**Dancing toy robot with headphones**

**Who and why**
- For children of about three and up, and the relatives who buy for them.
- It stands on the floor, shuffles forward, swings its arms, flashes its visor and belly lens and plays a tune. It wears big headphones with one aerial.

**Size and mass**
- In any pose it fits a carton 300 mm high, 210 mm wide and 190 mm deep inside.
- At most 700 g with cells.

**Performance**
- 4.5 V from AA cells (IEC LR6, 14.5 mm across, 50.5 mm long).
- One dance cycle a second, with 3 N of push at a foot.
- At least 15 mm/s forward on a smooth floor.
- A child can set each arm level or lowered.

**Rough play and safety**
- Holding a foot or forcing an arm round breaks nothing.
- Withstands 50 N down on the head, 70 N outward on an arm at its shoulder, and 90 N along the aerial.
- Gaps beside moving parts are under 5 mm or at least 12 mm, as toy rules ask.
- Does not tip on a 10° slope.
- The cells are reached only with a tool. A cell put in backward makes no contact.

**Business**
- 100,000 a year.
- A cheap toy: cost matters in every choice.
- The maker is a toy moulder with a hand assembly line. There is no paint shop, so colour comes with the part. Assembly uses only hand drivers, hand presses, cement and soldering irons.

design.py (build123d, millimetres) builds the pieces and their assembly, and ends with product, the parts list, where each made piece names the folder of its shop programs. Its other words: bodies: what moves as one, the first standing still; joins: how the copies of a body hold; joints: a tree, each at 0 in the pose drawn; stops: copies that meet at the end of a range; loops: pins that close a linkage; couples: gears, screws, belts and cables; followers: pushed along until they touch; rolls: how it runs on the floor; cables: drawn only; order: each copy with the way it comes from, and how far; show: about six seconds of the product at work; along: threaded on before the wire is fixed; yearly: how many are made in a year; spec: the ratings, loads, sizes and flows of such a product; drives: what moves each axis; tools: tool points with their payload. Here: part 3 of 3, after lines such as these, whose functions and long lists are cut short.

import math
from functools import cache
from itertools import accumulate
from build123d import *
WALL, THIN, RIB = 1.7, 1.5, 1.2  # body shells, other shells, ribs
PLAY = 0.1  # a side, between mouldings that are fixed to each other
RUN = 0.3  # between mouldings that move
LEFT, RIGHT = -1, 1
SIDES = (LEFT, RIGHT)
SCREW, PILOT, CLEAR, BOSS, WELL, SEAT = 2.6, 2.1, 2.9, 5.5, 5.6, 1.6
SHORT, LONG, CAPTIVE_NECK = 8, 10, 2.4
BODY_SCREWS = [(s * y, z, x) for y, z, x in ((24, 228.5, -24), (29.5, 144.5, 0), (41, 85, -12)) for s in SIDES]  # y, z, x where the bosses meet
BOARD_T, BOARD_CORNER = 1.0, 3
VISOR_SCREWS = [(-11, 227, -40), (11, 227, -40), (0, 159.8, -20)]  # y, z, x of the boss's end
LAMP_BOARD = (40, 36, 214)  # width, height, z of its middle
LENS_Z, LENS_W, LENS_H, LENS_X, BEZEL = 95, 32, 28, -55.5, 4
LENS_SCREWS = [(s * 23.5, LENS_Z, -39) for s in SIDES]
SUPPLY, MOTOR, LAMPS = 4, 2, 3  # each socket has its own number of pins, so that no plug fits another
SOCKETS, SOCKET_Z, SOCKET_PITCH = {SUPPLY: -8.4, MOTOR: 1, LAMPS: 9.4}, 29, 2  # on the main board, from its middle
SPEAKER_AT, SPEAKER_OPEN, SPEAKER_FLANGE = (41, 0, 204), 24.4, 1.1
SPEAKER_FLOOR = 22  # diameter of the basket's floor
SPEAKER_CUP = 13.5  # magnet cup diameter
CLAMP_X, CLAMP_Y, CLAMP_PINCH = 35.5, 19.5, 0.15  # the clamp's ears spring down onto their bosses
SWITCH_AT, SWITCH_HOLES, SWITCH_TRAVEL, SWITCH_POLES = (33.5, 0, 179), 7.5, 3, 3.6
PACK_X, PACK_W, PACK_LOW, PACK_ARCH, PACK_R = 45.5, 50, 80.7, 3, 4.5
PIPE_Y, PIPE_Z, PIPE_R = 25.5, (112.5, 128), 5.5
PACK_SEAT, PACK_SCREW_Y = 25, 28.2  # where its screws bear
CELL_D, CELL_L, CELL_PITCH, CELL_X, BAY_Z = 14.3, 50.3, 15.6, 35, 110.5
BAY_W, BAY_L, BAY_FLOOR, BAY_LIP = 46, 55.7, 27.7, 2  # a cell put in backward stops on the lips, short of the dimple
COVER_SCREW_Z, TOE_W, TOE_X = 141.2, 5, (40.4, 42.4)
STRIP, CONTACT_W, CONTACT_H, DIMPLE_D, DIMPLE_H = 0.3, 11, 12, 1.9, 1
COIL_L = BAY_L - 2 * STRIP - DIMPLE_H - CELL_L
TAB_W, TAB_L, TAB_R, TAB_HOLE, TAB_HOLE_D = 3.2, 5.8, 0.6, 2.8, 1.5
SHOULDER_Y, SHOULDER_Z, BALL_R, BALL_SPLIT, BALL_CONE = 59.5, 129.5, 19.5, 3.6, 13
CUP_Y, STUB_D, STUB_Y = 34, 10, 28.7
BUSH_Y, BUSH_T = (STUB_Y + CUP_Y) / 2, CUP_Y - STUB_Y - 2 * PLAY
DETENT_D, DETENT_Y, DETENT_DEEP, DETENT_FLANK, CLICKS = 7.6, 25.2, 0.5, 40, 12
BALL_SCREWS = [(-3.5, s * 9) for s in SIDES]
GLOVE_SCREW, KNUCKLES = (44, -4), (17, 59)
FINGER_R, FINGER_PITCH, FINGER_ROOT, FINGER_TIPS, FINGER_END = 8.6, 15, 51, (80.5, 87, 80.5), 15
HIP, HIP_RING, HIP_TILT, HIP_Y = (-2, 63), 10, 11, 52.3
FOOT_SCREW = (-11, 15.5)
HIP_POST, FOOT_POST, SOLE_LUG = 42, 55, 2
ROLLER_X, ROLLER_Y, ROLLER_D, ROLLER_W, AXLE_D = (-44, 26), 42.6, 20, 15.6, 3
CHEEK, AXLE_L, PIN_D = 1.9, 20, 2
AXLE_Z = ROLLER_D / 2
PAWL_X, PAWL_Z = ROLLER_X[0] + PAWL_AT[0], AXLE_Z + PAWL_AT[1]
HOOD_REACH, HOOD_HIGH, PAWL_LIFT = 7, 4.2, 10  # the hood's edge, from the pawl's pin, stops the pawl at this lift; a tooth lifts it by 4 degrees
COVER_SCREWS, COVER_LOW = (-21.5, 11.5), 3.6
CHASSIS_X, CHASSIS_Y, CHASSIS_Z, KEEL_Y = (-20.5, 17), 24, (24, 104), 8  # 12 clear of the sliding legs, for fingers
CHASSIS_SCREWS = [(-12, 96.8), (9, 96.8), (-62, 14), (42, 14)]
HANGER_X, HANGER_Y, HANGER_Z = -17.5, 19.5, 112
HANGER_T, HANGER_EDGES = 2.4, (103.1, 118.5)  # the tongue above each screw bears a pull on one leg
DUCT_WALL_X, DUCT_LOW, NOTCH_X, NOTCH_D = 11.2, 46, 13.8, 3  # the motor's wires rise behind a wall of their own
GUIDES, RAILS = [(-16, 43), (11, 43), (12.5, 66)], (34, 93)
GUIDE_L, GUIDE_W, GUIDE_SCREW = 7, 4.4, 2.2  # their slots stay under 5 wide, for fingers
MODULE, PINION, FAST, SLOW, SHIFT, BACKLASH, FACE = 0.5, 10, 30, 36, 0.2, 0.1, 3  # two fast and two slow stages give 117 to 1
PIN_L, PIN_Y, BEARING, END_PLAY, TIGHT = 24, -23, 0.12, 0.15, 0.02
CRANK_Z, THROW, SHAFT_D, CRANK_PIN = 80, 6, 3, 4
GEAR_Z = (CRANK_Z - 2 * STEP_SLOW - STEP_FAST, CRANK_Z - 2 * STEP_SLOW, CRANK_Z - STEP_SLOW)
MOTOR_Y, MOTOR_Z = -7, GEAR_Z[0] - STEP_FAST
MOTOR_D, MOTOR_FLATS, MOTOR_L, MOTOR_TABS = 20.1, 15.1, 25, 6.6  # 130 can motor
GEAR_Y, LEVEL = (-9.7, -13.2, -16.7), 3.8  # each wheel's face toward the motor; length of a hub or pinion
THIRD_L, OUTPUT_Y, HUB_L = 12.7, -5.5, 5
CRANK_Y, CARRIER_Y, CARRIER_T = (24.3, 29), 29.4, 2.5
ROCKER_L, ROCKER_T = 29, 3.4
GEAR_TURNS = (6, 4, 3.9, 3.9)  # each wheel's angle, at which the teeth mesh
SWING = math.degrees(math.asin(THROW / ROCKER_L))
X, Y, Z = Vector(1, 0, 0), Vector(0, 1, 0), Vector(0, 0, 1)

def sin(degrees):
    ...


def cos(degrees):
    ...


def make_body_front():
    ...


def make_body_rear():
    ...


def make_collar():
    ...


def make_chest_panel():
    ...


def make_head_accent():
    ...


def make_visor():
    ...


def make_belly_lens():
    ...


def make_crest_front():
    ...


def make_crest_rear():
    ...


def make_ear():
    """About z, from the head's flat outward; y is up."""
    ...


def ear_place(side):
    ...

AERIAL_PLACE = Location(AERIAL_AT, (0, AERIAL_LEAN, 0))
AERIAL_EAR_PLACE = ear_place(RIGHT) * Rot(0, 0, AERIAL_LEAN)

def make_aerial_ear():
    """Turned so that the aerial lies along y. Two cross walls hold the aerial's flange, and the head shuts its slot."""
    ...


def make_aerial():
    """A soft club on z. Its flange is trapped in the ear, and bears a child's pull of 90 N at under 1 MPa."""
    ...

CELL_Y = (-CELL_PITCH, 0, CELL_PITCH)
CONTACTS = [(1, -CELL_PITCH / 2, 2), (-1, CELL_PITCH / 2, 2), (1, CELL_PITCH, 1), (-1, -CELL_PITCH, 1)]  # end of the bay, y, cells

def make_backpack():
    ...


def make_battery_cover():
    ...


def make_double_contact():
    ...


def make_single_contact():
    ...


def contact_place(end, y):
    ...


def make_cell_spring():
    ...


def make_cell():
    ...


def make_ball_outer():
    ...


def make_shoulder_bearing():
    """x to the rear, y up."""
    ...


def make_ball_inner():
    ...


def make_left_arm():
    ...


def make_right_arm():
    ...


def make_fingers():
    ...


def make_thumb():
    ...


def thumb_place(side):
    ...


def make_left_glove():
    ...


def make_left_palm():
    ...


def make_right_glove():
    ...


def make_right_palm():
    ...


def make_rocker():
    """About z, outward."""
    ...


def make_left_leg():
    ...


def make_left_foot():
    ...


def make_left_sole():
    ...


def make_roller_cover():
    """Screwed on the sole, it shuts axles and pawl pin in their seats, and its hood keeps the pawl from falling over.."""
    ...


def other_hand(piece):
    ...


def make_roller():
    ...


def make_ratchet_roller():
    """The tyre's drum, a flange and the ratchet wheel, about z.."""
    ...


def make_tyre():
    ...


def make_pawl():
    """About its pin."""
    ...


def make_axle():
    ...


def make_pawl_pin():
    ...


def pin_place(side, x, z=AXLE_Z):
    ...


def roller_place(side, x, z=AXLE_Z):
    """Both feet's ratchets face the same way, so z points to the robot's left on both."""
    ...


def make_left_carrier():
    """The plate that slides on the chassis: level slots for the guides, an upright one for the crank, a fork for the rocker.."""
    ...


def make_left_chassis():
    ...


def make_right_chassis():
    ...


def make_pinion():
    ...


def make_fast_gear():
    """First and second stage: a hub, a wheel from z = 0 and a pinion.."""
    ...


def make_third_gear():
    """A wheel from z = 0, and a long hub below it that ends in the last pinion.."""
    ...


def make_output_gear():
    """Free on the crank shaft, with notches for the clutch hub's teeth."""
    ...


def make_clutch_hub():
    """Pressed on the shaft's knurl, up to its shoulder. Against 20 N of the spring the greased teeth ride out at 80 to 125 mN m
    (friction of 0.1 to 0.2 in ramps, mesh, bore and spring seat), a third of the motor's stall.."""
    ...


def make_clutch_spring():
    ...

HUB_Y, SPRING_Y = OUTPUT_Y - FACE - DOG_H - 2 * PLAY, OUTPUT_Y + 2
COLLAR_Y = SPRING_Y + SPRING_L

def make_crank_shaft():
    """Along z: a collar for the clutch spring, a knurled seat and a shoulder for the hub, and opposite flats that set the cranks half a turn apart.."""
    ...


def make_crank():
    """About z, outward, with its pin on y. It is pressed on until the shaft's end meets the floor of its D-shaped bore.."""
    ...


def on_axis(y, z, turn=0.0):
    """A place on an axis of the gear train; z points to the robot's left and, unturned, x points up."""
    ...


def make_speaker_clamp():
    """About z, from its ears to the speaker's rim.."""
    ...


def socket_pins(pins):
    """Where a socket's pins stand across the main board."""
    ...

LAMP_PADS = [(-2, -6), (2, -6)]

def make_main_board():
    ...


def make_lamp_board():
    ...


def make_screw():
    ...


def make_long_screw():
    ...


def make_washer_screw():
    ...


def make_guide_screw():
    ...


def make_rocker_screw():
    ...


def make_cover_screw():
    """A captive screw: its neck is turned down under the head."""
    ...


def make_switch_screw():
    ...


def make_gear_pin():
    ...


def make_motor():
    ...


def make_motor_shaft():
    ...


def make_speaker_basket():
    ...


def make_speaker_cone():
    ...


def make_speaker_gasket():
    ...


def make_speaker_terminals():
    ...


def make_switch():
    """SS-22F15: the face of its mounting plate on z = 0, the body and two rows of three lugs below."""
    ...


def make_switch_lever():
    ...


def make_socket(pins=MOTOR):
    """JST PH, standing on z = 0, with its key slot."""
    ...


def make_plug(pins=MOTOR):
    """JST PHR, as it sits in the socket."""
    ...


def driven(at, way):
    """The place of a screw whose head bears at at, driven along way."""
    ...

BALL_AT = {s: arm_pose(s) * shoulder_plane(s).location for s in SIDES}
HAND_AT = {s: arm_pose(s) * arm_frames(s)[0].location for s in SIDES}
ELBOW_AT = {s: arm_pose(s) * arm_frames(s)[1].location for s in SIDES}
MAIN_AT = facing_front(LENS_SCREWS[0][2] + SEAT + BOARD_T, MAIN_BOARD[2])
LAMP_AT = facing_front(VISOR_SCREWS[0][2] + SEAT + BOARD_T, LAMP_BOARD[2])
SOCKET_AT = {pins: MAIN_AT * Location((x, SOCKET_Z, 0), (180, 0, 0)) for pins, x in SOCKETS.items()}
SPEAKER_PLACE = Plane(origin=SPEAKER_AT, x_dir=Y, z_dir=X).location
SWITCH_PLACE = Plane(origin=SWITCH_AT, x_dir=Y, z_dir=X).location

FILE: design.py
COIL_AT = [Location((CELL_X, y, BAY_Z), (180 * k, 0, 0)) * Pos(0, 0, STRIP - BAY_L / 2) for k, y in enumerate(CELL_Y)]
HERE = Location()

if __name__ == "__main__":
    ball_inner, ball_outer, fingers, thumb, rocker = make_ball_inner(), make_ball_outer(), make_fingers(), make_thumb(), make_rocker()
    left_leg, left_foot, left_sole, left_carrier = make_left_leg(), make_left_foot(), make_left_sole(), make_left_carrier()
    roller, ratchet_roller, tyre, pawl, axle, pawl_pin = make_roller(), make_ratchet_roller(), make_tyre(), make_pawl(), make_axle(), make_pawl_pin()
    fast_gear, gear_pin, crank, cell = make_fast_gear(), make_gear_pin(), make_crank(), make_cell()
    double_contact, single_contact, cell_spring = make_double_contact(), make_single_contact(), make_cell_spring()
    short, long, washer, rocker_screw, small = make_screw(), make_long_screw(), make_washer_screw(), make_rocker_screw(), make_switch_screw()
    roller_cover, shoulder_bearing, guide_screw = make_roller_cover(), make_shoulder_bearing(), make_guide_screw()
    assembly = Compound(children=[
        HERE * make_body_front(),  # Body front-1
        HERE * make_body_rear(),  # Body rear-1
        HERE * make_crest_front(),  # Crest front-1
        HERE * make_crest_rear(),  # Crest rear-1
        HERE * make_head_accent(),  # Head accent-1
        HERE * make_visor(),  # Visor-1
        HERE * make_belly_lens(),  # Belly lens-1
        HERE * make_collar(),  # Collar-1
        HERE * make_chest_panel(),  # Chest panel-1
        ear_place(LEFT) * make_ear(),  # Ear-1
        AERIAL_EAR_PLACE * make_aerial_ear(),  # Aerial ear-1
        AERIAL_PLACE * make_aerial(),  # Aerial-1
        HERE * make_backpack(),  # Backpack-1
        HERE * make_battery_cover(),  # Battery cover-1
        *[contact_place(end, y) * double_contact for end, y, _ in CONTACTS[:2]],  # Double contact
        *[contact_place(end, y) * single_contact for end, y, _ in CONTACTS[2:]],  # Single contact
        *[place * cell_spring for place in COIL_AT],  # Cell spring
        *[place * Pos(0, 0, COIL_L) * cell for place in COIL_AT],  # Cell
        *[BALL_AT[s] * ball_inner for s in SIDES],  # Inner ball
        *[BALL_AT[s] * ball_outer for s in SIDES],  # Outer ball
        ELBOW_AT[LEFT] * make_left_arm(),  # Left arm-1
        ELBOW_AT[RIGHT] * make_right_arm(),  # Right arm-1
        HAND_AT[LEFT] * make_left_glove(),  # Left glove-1
        HAND_AT[LEFT] * make_left_palm(),  # Left palm-1
        HAND_AT[RIGHT] * make_right_glove(),  # Right glove-1
        HAND_AT[RIGHT] * make_right_palm(),  # Right palm-1
        *[HAND_AT[s] * fingers for s in SIDES],  # Fingers
        *[HAND_AT[s] * thumb_place(s) * thumb for s in SIDES],  # Thumb
        *[Plane(origin=(0, s * DETENT_Y, SHOULDER_Z), x_dir=-X * s, z_dir=Y * s).location * rocker for s in SIDES],  # Rocker
        *[Plane(origin=(0, s * BUSH_Y, SHOULDER_Z), x_dir=X, z_dir=-Y).location * shoulder_bearing for s in SIDES],  # Shoulder bearing
        HERE * left_leg,  # Left leg-1
        HERE * left_foot,  # Left foot-1
        HERE * left_sole,  # Left sole-1
        HERE * left_carrier,  # Left carrier-1
        HERE * other_hand(left_leg),  # Right leg-1
        HERE * other_hand(left_foot),  # Right foot-1
        HERE * other_hand(left_sole),  # Right sole-1
        HERE * other_hand(left_carrier),  # Right carrier-1
        *[roller_place(s, ROLLER_X[0]) * ratchet_roller for s in SIDES],  # Ratchet roller
        *[roller_place(s, ROLLER_X[0]) * tyre for s in SIDES],  # Tyre
        *[roller_place(s, ROLLER_X[1]) * roller for s in SIDES],  # Roller
        *[pin_place(s, x) * axle for s in SIDES for x in ROLLER_X],  # Axle
        *[roller_place(s, PAWL_X, PAWL_Z) * pawl for s in SIDES],  # Pawl
        *[pin_place(s, PAWL_X, PAWL_Z) * pawl_pin for s in SIDES],  # Pawl pin
        *[Pos(0, s * ROLLER_Y, 0) * roller_cover for s in SIDES],  # Roller cover
        HERE * make_left_chassis(),  # Left chassis-1
        HERE * make_right_chassis(),  # Right chassis-1
        on_axis(MOTOR_Y, MOTOR_Z, 90) * make_motor(),  # Motor-1
        on_axis(MOTOR_Y, MOTOR_Z) * make_motor_shaft(),  # Motor shaft-1
        on_axis(GEAR_Y[0] + 0.6, MOTOR_Z) * make_pinion(),  # Pinion-1
        *[on_axis(y, z, turn) * fast_gear for y, z, turn in zip(GEAR_Y, GEAR_Z, GEAR_TURNS[:2])],  # Fast gear
        on_axis(GEAR_Y[2], GEAR_Z[2], GEAR_TURNS[2]) * make_third_gear(),  # Third gear-1
        *[on_axis(PIN_Y + PIN_L, z) * gear_pin for z in GEAR_Z],  # Gear pin
        on_axis(OUTPUT_Y, CRANK_Z, GEAR_TURNS[3]) * make_output_gear(),  # Output gear-1
        on_axis(HUB_Y, CRANK_Z, GEAR_TURNS[3]) * make_clutch_hub(),  # Clutch hub-1
        on_axis(COLLAR_Y, CRANK_Z) * make_clutch_spring(),  # Clutch spring-1
        Plane(origin=(0, 0, CRANK_Z), x_dir=X, z_dir=Y).location * make_crank_shaft(),  # Crank shaft-1
        *[Plane(origin=(0, s * CRANK_Y[0], CRANK_Z), x_dir=X, z_dir=Y * s).location * crank for s in SIDES],  # Crank
        MAIN_AT * make_main_board(),  # Main board-1
        LAMP_AT * make_lamp_board(),  # Lamp board-1
        SOCKET_AT[MOTOR] * make_socket(),  # Socket-1
        SOCKET_AT[MOTOR] * make_plug(),  # Plug-1
        SOCKET_AT[SUPPLY] * make_socket(SUPPLY),  # Supply socket-1
        SOCKET_AT[SUPPLY] * make_plug(SUPPLY),  # Supply plug-1
        SOCKET_AT[LAMPS] * make_socket(LAMPS),  # Lamp socket-1
        SOCKET_AT[LAMPS] * make_plug(LAMPS),  # Lamp plug-1
        SPEAKER_PLACE * make_speaker_basket(),  # Speaker basket-1
        SPEAKER_PLACE * make_speaker_cone(),  # Speaker cone-1
        SPEAKER_PLACE * make_speaker_gasket(),  # Speaker gasket-1
        SPEAKER_PLACE * make_speaker_terminals(),  # Speaker terminals-1
        SPEAKER_PLACE * Pos(0, 0, CLAMP_X - SPEAKER_AT[0]) * make_speaker_clamp(),  # Speaker clamp-1
        SWITCH_PLACE * make_switch(),  # Switch-1
        SWITCH_PLACE * Pos(-SWITCH_TRAVEL / 2, 0, 0) * make_switch_lever(),  # Switch lever-1
        *[driven((x + SEAT, y, z), -X) * long for y, z, x in BODY_SCREWS],  # Body screw
        *[driven((x, -SEAT, z), Y) * short for x, z in CHASSIS_SCREWS],  # Chassis screw
        *[driven((HANGER_X + HANGER_T, s * HANGER_Y, HANGER_Z), -X) * long for s in SIDES],  # Hanger screw
        *[driven((x, s * (CARRIER_Y + CARRIER_T + 2 * PLAY), z), -Y * s) * guide_screw for s in SIDES for x, z in GUIDES],  # Guide screw
        *[driven((x, s * (reach + SEAT), z), -Y * s) * long for s in SIDES for (x, z), reach in ((HIP, HIP_POST), (FOOT_SCREW, FOOT_POST + SOLE_LUG))],  # Leg screw
        *[driven((x, s * ROLLER_Y, AXLE_Z + THIN), -Z) * short for s in SIDES for x in COVER_SCREWS],  # Roller screw
        *[BALL_AT[s] * driven((x, y, -SEAT), Z) * short for s in SIDES for x, y in BALL_SCREWS],  # Ball screw
        *[HAND_AT[s] * driven((GLOVE_SCREW[0], s * GLOVE_SCREW[1], -SEAT), Z) * short for s in SIDES],  # Palm screw
        *[driven((0, s * DETENT_Y, SHOULDER_Z), Y * s) * rocker_screw for s in SIDES],  # Rocker screw
        *[ear_place(s) * driven((0, 0, -WALL - 2 * PLAY), Z) * washer for s in SIDES],  # Ear screw
        *[driven((x + SEAT + BOARD_T * (x < -30), y, z), -X) * short for y, z, x in VISOR_SCREWS + LENS_SCREWS],  # Lens screw
        *[driven((CLAMP_X - SEAT, s * CLAMP_Y, SPEAKER_AT[2]), X) * short for s in SIDES],  # Clamp screw
        *[driven((PACK_SEAT, s * PACK_SCREW_Y, PIPE_Z[0]), X) * short for s in SIDES],  # Pack screw
        driven((PACK_X + SEAT, 0, COVER_SCREW_Z), -X) * make_cover_screw(),  # Cover screw-1
        *[SWITCH_PLACE * driven((s * SWITCH_HOLES, 0, -0.4), Z) * small for s in SIDES],  # Switch screw
    ])

RED, WHITE, SILVER, BLUE = "#d4141c plastic", "#f1f0ea plastic", "#c4c6c8 plastic", "#0b4f9e clear plastic"


def made(name, material, finish, **more):
    return {name: {"folder": name.lower().replace(" ", "_"), "material": material, "finish": finish, **more}}


def bought(name, sold_as, material, finish, grams, **more):
    return {name: {"bought": sold_as, "material": material, "finish": finish, "grams": grams, **more}}


def tapping(name, kind, length, grams, neck=0.0, d=SCREW):
    thread = {"male": True, "d": d, "pitch": -round(0.45 * d, 2), "from": [0, 0, -neck], "to": [0, 0, -length]}
    return bought(name, f"{kind} tapping screw {d}x{length}", "steel", "zinc steel", grams, threads=[thread])


pieces = {}
for name in ("Body front", "Body rear", "Left chassis", "Right chassis", "Left arm", "Right arm", "Fingers", "Thumb", "Left leg", "Right leg", "Left sole", "Right sole", "Roller cover", "Speaker clamp"):
    pieces |= made(name, "ABS", WHITE)
for name in ("Crest front", "Crest rear", "Head accent", "Collar", "Chest panel", "Backpack", "Battery cover", "Inner ball", "Outer ball", "Left glove", "Right glove", "Left palm", "Right palm", "Left foot", "Right foot"):
    pieces |= made(name, "ABS", RED)
for name in ("Fast gear", "Third gear", "Clutch hub", "Crank", "Rocker", "Shoulder bearing", "Roller", "Ratchet roller", "Pawl"):
    pieces |= made(name, "acetal (POM)", "#ece6d2 plastic")
for name in ("Left carrier", "Right carrier"):
    pieces |= made(name, "acetal (POM)", "#2a2a30 plastic")
for name in ("Ear", "Aerial ear"):
    pieces |= made(name, "ABS", SILVER)
for name in ("Visor", "Belly lens"):
    pieces |= made(name, "PC", BLUE)
for name in ("Double contact", "Single contact"):
    pieces |= made(name, "steel DC01", "nickel", set=True)
for name in ("Main board", "Lamp board"):
    pieces |= made(name, "FR4", "green")
pieces |= made("Aerial", "TPE", SILVER) | made("Tyre", "TPE", "black rubber") | made("Pinion", "brass C360", "brass")
pieces |= made("Output gear", "PA6", "#f4f1e6 plastic") | made("Crank shaft", "cold-heading steel C10C", "zinc steel")
pieces |= made("Clutch spring", "spring steel", "steel") | made("Cell spring", "spring steel", "nickel")
pieces |= {name: {"bought": f"TAPPING {SCREW}x{SHORT}"} for name in ("Chassis screw", "Ball screw", "Palm screw", "Lens screw", "Clamp screw", "Pack screw", "Roller screw")}
pieces |= {name: {"bought": f"TAPPING {SCREW}x{LONG}"} for name in ("Body screw", "Hanger screw", "Leg screw")}
pieces |= tapping("Guide screw", "8 mm washer-head", SHORT, 0.6, d=GUIDE_SCREW) | tapping("Ear screw", "8 mm washer-head", SHORT, 0.7) | tapping("Rocker screw", "10 mm washer-head", 6, 0.8)
pieces |= tapping("Cover screw", "captive pan-head", SHORT, 0.45, CAPTIVE_NECK)
pieces |= {"Switch screw": {"bought": "TAPPING 2x5"}, "Cell": {"bought": "CELL AA"}, "Gear pin": {"bought": f"ISO2338 {PIN_D}x{PIN_L}"}}
pieces |= {"Axle": {"bought": f"ISO2338 {AXLE_D}x{AXLE_L}"}, "Pawl pin": {"bought": f"ISO2338 {PIN_D}x{AXLE_L}"}}
MOTOR_NAME, SWITCH_NAME = "small brushed DC motor 130, 6 V, 12500 rpm, knurled shaft 2", "slide switch SS-22F15 DPDT, 50 V, 1 A with its two poles of 0.5 A bridged, lever 8"
pieces |= bought("Motor", MOTOR_NAME, "steel", "zinc steel", 16.6) | bought("Motor shaft", MOTOR_NAME, "steel", "steel", 0.27)
pieces |= bought("Switch", SWITCH_NAME, "steel", "zinc steel", 1.2) | bought("Switch lever", SWITCH_NAME, "acetal (POM)", "black plastic", 0.15)
SPEAKER_NAME = "small loudspeaker 28 x 5, 32 ohm, 0.25 W"
pieces |= bought("Speaker basket", SPEAKER_NAME, "zinc steel", "zinc steel", 5.2) | bought("Speaker cone", SPEAKER_NAME, "paper or polyester film", "black", 0.16, flexible=True)
pieces |= bought("Speaker gasket", SPEAKER_NAME, "grey board", "grey", 0.08) | bought("Speaker terminals", SPEAKER_NAME, "epoxy board with solder pads", "green", 0.03)
CONNECTORS = {SUPPLY: ("Supply socket", "Supply plug"), MOTOR: ("Socket", "Plug"), LAMPS: ("Lamp socket", "Lamp plug")}
for pins, (socket, plug) in CONNECTORS.items():
    pieces |= bought(socket, f"JST B{pins}B-PH-K board socket, {pins} pins, 2 A", "PA6", "white plastic", 0.07 * pins)
    pieces |= bought(plug, f"JST PHR-{pins} plug with crimped contacts, 2 A", "PA6", "white plastic", 0.06 * pins)


def copies(name, *numbers):
    return [f"{name}-{n}" for n in numbers]


def every(name, count):
    return copies(name, *range(1, count + 1))


def put(what, way=None, travel=30, **more):
    """One step of the assembly: these copies come from that way."""
    return {"put": [what] if isinstance(what, str) else what, **({"from": list(way), "travel": travel} if way else {}), **more}


def hinge(name, on, at, **more):
    return {"name": name, "type": "hinge", "on": on, "moves": name, "at": list(at), "axis": [0, 1, 0], **more}


def way_of(place, local):
    """A direction of a placed piece, in the robot's frame."""
    return (place * Pos(local)).position - place.position

def arm_steps(s, n, hand):
    """The glove closes round forearm, fingers and thumb; the ball closes round the arm's flange; bearing and rocker go on the stub."""
    back, out = way_of(HAND_AT[s], Z), Y * s
    swing = {"at": list(BALL_AT[s].position), "axis": list(way_of(BALL_AT[s], Y)), "angle": -60}
    return [put(f"{hand} glove-1"), put(f"{hand} arm-1", -back, 60), put(f"Fingers-{n}", -back), put(f"Thumb-{n}", -back), put(f"{hand} palm-1", -back, 40), put(f"Palm screw-{n}", -back),
            put(f"Outer ball-{n}", way_of(BALL_AT[s], Vector(-sin(60), 0, cos(60))), 40, turn=swing), put(f"Inner ball-{n}", -out, 40), put(copies("Ball screw", 2 * n - 1, 2 * n), -out, 40),
            put(f"Shoulder bearing-{n}", -out, 15), put(f"Rocker-{n}", -out, 12), put(f"Rocker screw-{n}", -out, 15)]


def leg_steps(s, n, hand):
    """Rollers and pawl are laid in the sole on their pins, and the cover shuts them in; foot and leg go over it."""
    return [{"group": f"{hand} front roller", "steps": [put(f"Ratchet roller-{n}"), put(f"Tyre-{n}", Y, 15), put(f"Axle-{2 * n - 1}", Y, 25)]},
            {"group": f"{hand} rear roller", "steps": [put(f"Roller-{n}"), put(f"Axle-{2 * n}", Y, 25)]},
            {"group": f"{hand} pawl", "steps": [put(f"Pawl-{n}"), put(f"Pawl pin-{n}", Y, 25)]},
            put(f"{hand} sole-1"), put([f"@{hand} front roller", f"@{hand} rear roller"], Z), put(f"@{hand} pawl", Z),
            put(f"Roller cover-{n}", Z), put(copies("Roller screw", 2 * n - 1, 2 * n), Z), put(f"{hand} foot-1", Z, 40), put(f"{hand} leg-1", Z, 20)]


bodies = {"body": [], "crank": ["Crank shaft-1", "Clutch hub-1", "Clutch spring-1", "Output gear-1", *every("Crank", 2)], "third gear": ["Third gear-1"], "second gear": ["Fast gear-2"],
          "first gear": ["Fast gear-1"], "rotor": ["Motor shaft-1", "Pinion-1"], "switch": ["Switch lever-1"]}
joints = [hinge("crank", "body", (0, 0, CRANK_Z)), hinge("rotor", "body", (0, GEAR_Y[0], MOTOR_Z))]
joints += [hinge(name, "body", (0, y, z)) for name, y, z in zip(("first gear", "second gear", "third gear"), GEAR_Y, GEAR_Z)]
joints.append({"name": "switch", "type": "slide", "on": "body", "moves": "switch", "at": list(SWITCH_AT), "axis": [0, 1, 0], "range": [0, SWITCH_TRAVEL], "holds_by": ["Switch-1", "Switch lever-1"]})
stops = [{"joint": "switch", "at": end, "between": ["Switch lever-1", "Switch-1"]} for end in (0, SWITCH_TRAVEL)]
joins = [[f"{name}-1", "Body front-1", "glue"] for name in ("Collar", "Chest panel", "Crest front")]
joins += [["Head accent-1", "Body rear-1", "glue"], ["Crest rear-1", "Body rear-1", "glue"], ["Pinion-1", "Motor shaft-1", "press"]]
joins += [[copy, "Crank shaft-1", "press"] for copy in ("Clutch hub-1", *every("Crank", 2))]
joins += [[pin, "Right chassis-1", "press"] for pin in every("Gear pin", 3)]  # a light press for assembly; two blind holes keep each pin
joins += [[copy, "Backpack-1", "stake"] for copy in every("Double contact", 2) + every("Single contact", 2)]
sprung = list(zip(every("Cell spring", 3), ("Single contact-2", "Double contact-1", "Double contact-2")))
joins += [[spring, plate, "solder"] for spring, plate in sprung]
joins += [[f"{socket}-1", "Main board-1", "solder"] for socket, _ in CONNECTORS.values()]
joins += [[f"{plug}-1", f"{socket}-1", "press"] for socket, plug in CONNECTORS.values()]  # a friction lock that a hand pulls apart
loops, followers, wheels, limbs = [], [], [], []
for s, n, hand in ((LEFT, 1, "Left"), (RIGHT, 2, "Right")):
    leg, limb, front, rear, catch = (f"{hand.lower()} {name}" for name in ("leg", "arm", "front roller", "rear roller", "pawl"))
    pins, slot_y, stroke = copies("Axle", 2 * n - 1, 2 * n) + [f"Pawl pin-{n}"], s * (CARRIER_Y + CARRIER_T / 2), THROW + RUN
    bodies[leg] = [f"{hand} {name}-1" for name in ("carrier", "leg", "foot", "sole")] + pins + [f"Roller cover-{n}"]
    bodies[leg] += copies("Leg screw", 2 * n - 1, 2 * n) + copies("Roller screw", 2 * n - 1, 2 * n)
    bodies[limb] = [f"{hand} {name}-1" for name in ("arm", "glove", "palm")] + copies("Ball screw", 2 * n - 1, 2 * n)
    bodies[limb] += [f"{name}-{n}" for name in ("Inner ball", "Outer ball", "Fingers", "Thumb", "Palm screw", "Rocker", "Rocker screw")]
    bodies |= {front: [f"Ratchet roller-{n}", f"Tyre-{n}"], rear: [f"Roller-{n}"], catch: [f"Pawl-{n}"]}
    joints += [{"name": leg, "type": "slide", "on": "body", "moves": leg, "at": [0, slot_y, GUIDES[0][1]], "axis": [1, 0, 0], "range": [-stroke, stroke]},
               hinge(limb, "body", (0, s * STUB_Y, SHOULDER_Z), range=[-round(SWING), round(SWING)]),
               hinge(catch, leg, (PAWL_X, s * ROLLER_Y, PAWL_Z), range=[-1, PAWL_LIFT])]
    joints += [hinge(name, leg, (x, s * ROLLER_Y, AXLE_Z)) for name, x in zip((front, rear), ROLLER_X)]
    stops += [{"joint": leg, "at": end, "between": [f"{hand} carrier-1", f"{hand} chassis-1"]} for end in (-stroke, stroke)]
    stops.append({"joint": catch, "at": PAWL_LIFT, "between": [f"Pawl-{n}", f"Roller cover-{n}"]})
    loops += [{"between": [leg, other], "type": "slot", "at": [0, slot_y, z], "axis": [0, 1, 0], "along": [0, 0, 1]} for other, z in (("crank", CRANK_Z - s * THROW), (limb, SHOULDER_Z - ROCKER_L))]
    followers.append({"joint": catch, "between": [f"Pawl-{n}", f"Ratchet roller-{n}"], "toward": -1})
    wheels += [[front, f"Tyre-{n}"], [rear, f"Roller-{n}"]]
    joins += [[f"Tyre-{n}", f"Ratchet roller-{n}", "press"], [f"{hand} palm-1", f"{hand} glove-1", "glue"]]
    limbs += [{"group": f"{hand} arm", "steps": arm_steps(s, n, hand)}, {"group": f"{hand} leg", "steps": leg_steps(s, n, hand)}]

order = [
    {"group": "motor", "steps": [put(["Motor-1", "Motor shaft-1"]), put("Pinion-1", -Y, 10)]},
    {"group": "clutch", "steps": [put("Crank shaft-1"), *[put(f"{name}-1", -Y, 45) for name in ("Clutch spring", "Output gear", "Clutch hub")]]},
    # Pins, teeth and clutch are greased before the left half goes on
    {"group": "gearbox", "steps": [put("Right chassis-1"), *[put(what, -Y, 65) for what in (every("Gear pin", 3), "@motor", "Fast gear-1", "Fast gear-2", "@clutch", "Third gear-1", "Left chassis-1", every("Chassis screw", 4))],
                                   put("Crank-1", -Y, 10), put("Crank-2", Y, 10), put("Left carrier-1", -Y, 10), put("Right carrier-1", Y, 10),
                                   put(copies("Guide screw", 1, 2, 3), -Y, 15), put(copies("Guide screw", 4, 5, 6), Y, 15)]},
    {"group": "main board", "steps": [put("Main board-1"), put([f"{socket}-1" for socket, _ in CONNECTORS.values()], X, 10)]},
    *[{"group": plate.lower(), "steps": [put(plate), put(spring, way_of(place, Z), 10)]} for (spring, plate), place in zip(sprung, COIL_AT)],
    {"group": "backpack", "steps": [put("Backpack-1"), put(["Single contact-1", *[f"@{plate.lower()}" for _, plate in sprung]], X)]},
    {"group": "rear half", "steps": [put("Body rear-1"), put("Head accent-1", X), put("@backpack", X), put(every("Pack screw", 2), -X), put([f"Speaker {name}-1" for name in ("basket", "cone", "gasket", "terminals")], -X, 50), put("Speaker clamp-1", -X, 50),
                                     put(every("Clamp screw", 2), -X, 50), put(["Switch-1", "Switch lever-1"], -X, 50), put(every("Switch screw", 2), -X, 50)]},
    {"group": "left ear", "steps": [put("Ear-1"), put("Ear screw-1", Y, 15)]},
    {"group": "right ear", "steps": [put("Aerial ear-1"), put("Aerial-1", -Y, 20), put("Ear screw-2", -Y, 15)]},
    *limbs,
    put("Body front-1"), put(["Collar-1", "Chest panel-1"], -X), put(["Visor-1", "Belly lens-1"], X, 70), put(["Lamp board-1", "@main board"], X, 50), put(every("Lens screw", 5), X, 60),
    put("Lamp plug-1", X, 40),
    # The body lies face down. Each arm is held by its bearing's tongue and lies on its stop, so that the forks find the rockers' pins
    *[put(f"@{hand} arm", path=[[26, 0, 0], [0, s * 60, 0]]) for s, hand in ((LEFT, "Left"), (RIGHT, "Right"))], put("@gearbox", -Z, 60), put(every("Hanger screw", 2), X, 40),
    put("Plug-1", X, 40), put(["@left ear", "@right ear"], X), put("Supply plug-1", X, 40),  # the rear half lies beside the front on its long leads
    put("@rear half", X, 60), put(every("Body screw", 6), X, 60), put("Crest rear-1", Z, 60), put("Crest front-1", -X, 60),
    put("@Left leg", -Y, 80), put("@Right leg", Y, 80), put(copies("Leg screw", 1, 2), -Y), put(copies("Leg screw", 3, 4), Y),
    put(every("Cell", 3), X), put("Battery cover-1", path=[[0, 0, 2], [30, 0, 0]]), put("Cover screw-1", X, 15),
]

WIRE_D, WIRE_GAP = 1.1, 1.4  # 26 AWG
PLUG_X, PLUG_Z = MAIN_AT.position.X + 8, LENS_Z + SOCKET_Z
TAB_X, TAB_Z, MOTOR_END = BAY_FLOOR - THIN - PLAY - STRIP, BAY_L / 2 - TAB_HOLE, MOTOR_Y + MOTOR_L + 2
LUG_AT, POLE = Vector(SWITCH_AT) - X * 7.5, Z * SWITCH_POLES / 2


def wire(colour, *points):
    return {"d": WIRE_D, "finish": f"{colour} plastic", "through": [["body", list(at), list(way)] for at, way in points]}


def pin_y(pins, k):
    return -socket_pins(pins)[k]


def to_plug(pins, k):
    """The end of a wire: down behind the main board and into its plug."""
    y = pin_y(pins, k)
    return [((PLUG_X + 5.5, y, PLUG_Z + 10), -Z), ((PLUG_X + 5.5, y, PLUG_Z + 5.5), -Z), ((PLUG_X, y, PLUG_Z), -X)]


def service_loop(k):
    """The slack of a lead from the rear half: it lies in the head, and runs down through the neck to its plug."""
    y = pin_y(SUPPLY, k)
    return [((12, y, 212), Z), ((0, y, 228), -X), ((-12, y, 212), -Z), ((-12, y, 160), -Z), *to_plug(SUPPLY, k)]


def motor_wire(colour, s):
    """From a tab out of the cradle, up the duct at the case's rear wall, through its notch and over the hanger."""
    x, y, rise, k = NOTCH_X, MOTOR_END + s * 0.8, CHASSIS_Z[1], s < 0
    start = [((s * MOTOR_TABS, y + 0.2, MOTOR_Z), X if s > 0 else Vector(1, 0, 1).normalized())] + [((0, y, MOTOR_Z + 3.8), X), ((8, y, MOTOR_Z + 2), X)] * (s < 0)
    return wire(colour, *start, ((x, y, DUCT_LOW), Z), ((x, y, 60), Z), ((x, s * WIRE_GAP / 2, 90), Z), ((x, s * WIRE_GAP / 2, rise + 6), Z),
                ((-10, pin_y(MOTOR, k), PLUG_Z + 20), -X), *to_plug(MOTOR, k))


# One rail: 4.5 V from three AA cells, 0.45 A in use, 0.55 A with the clutch slipping and 1 A for the moment in which the motor starts.
# It runs through both poles of the slide switch (1 A), which cuts every load, to J1, a polarity guard and the resettable fuse F1.
# Motor: MOSFET Q1 with its flyback diode, by J2, behind F2, which holds 0.35 A and trips at 0.7 A, under the stall current.
# Speaker: transistor Q2 behind 10 ohm, by J1. Visor lamps: transistor Q3, by J3. The belly lamp is on the main board.
cables = [
    wire("red", ((TAB_X, CELL_PITCH, BAY_Z + TAB_Z), -X), ((10, 2, 152), Z), ((12, 0, 165), Z), (LUG_AT - POLE, X)),
    *[wire("red", (LUG_AT + Y * y - POLE, Z), (LUG_AT + Y * y + POLE, Z)) for y in (0, 3)],  # bridges between the poles
    wire("red", (LUG_AT + Y * 3 + POLE, -X), *service_loop(2)),
    wire("black", ((TAB_X, -CELL_PITCH, BAY_Z - TAB_Z), -X), ((20, -CELL_PITCH, 95), Z), ((20, -CELL_PITCH, 104), Z), ((6, pin_y(SUPPLY, 3), 156), Z), *service_loop(3)),
    motor_wire("orange", 1), motor_wire("brown", -1),
    *[wire("white", ((SPEAKER_AT[0] - 3.9, s * SPEAKER_CUP / 10, SPEAKER_AT[2] - (SPEAKER_FLOOR + SPEAKER_CUP) / 4), -X), *service_loop(k)) for k, s in enumerate((1, -1))],
    *[wire(colour, ((LAMP_AT.position.X, -x, LAMP_BOARD[2] + z), X), ((-10, pin_y(LAMPS, k), 165), -Z), *to_plug(LAMPS, k)) for (x, z), k, colour in zip(LAMP_PADS, (0, 2), ("yellow", "blue"))],
]

product = {
    "name": "Dancing toy robot with headphones",
    "yearly": 100000,
    "pieces": pieces,
    "bodies": bodies,
    "joins": joins,
    "joints": joints,
    "stops": stops,
    "loops": loops,
    "couples": [{"follows": "third gear", "drive": "crank", "ratio": -SLOW / PINION, "between": ["Third gear-1", "Output gear-1"]},
                {"follows": "second gear", "drive": "third gear", "ratio": -SLOW / PINION, "between": ["Fast gear-2", "Third gear-1"]},
                {"follows": "first gear", "drive": "second gear", "ratio": -FAST / PINION, "between": ["Fast gear-1", "Fast gear-2"]},
                {"follows": "rotor", "drive": "first gear", "ratio": -FAST / PINION, "between": ["Pinion-1", "Fast gear-1"]}],
    "followers": followers,
    "rolls": {"along": [-1, 0, 0], "wheels": wheels},
    "drives": [{"joint": "crank", "by": ["Motor-1", "Motor shaft-1"], "rated": 0.053, "peak": 0.1, "speed": 360}],  # 0.7 mN m x 117 x 65%; the greased clutch slips at the peak
    "tools": [{"on": f"Fingers-{n}", "at": list((HAND_AT[s] * Pos(max(FINGER_TIPS), 0, 0)).position), "payload_kg": 0} for s, n in ((LEFT, 1), (RIGHT, 2))],
    "cables": cables,
    "order": order,
    "show": [{"move": {"switch": SWITCH_TRAVEL}, "seconds": 0.5}, {"light": True, "seconds": 0.5}, {"move": {"crank": 5 * 360, "roll": 5 * 4 * THROW}, "seconds": 5, "steady": True}],
    "spec": {"size": [None, None, 270], "grams": 515, "volts": 4.5,
             "work": [{"drive": "crank", "by": "motor", "out": "left leg", "travel": 2 * THROW, "newtons": 3, "rated": 53}],
             "loads": [{"on": "Crest front-1", "newtons": 50, "way": [0, 0, -1]}, {"on": "Outer ball-2", "newtons": 70, "way": [0, 1, 0]},
                       {"on": "Aerial-1", "newtons": 90, "way": list(way_of(AERIAL_PLACE, Z))}]},  # a child leans on it, or pulls an arm or the aerial
}
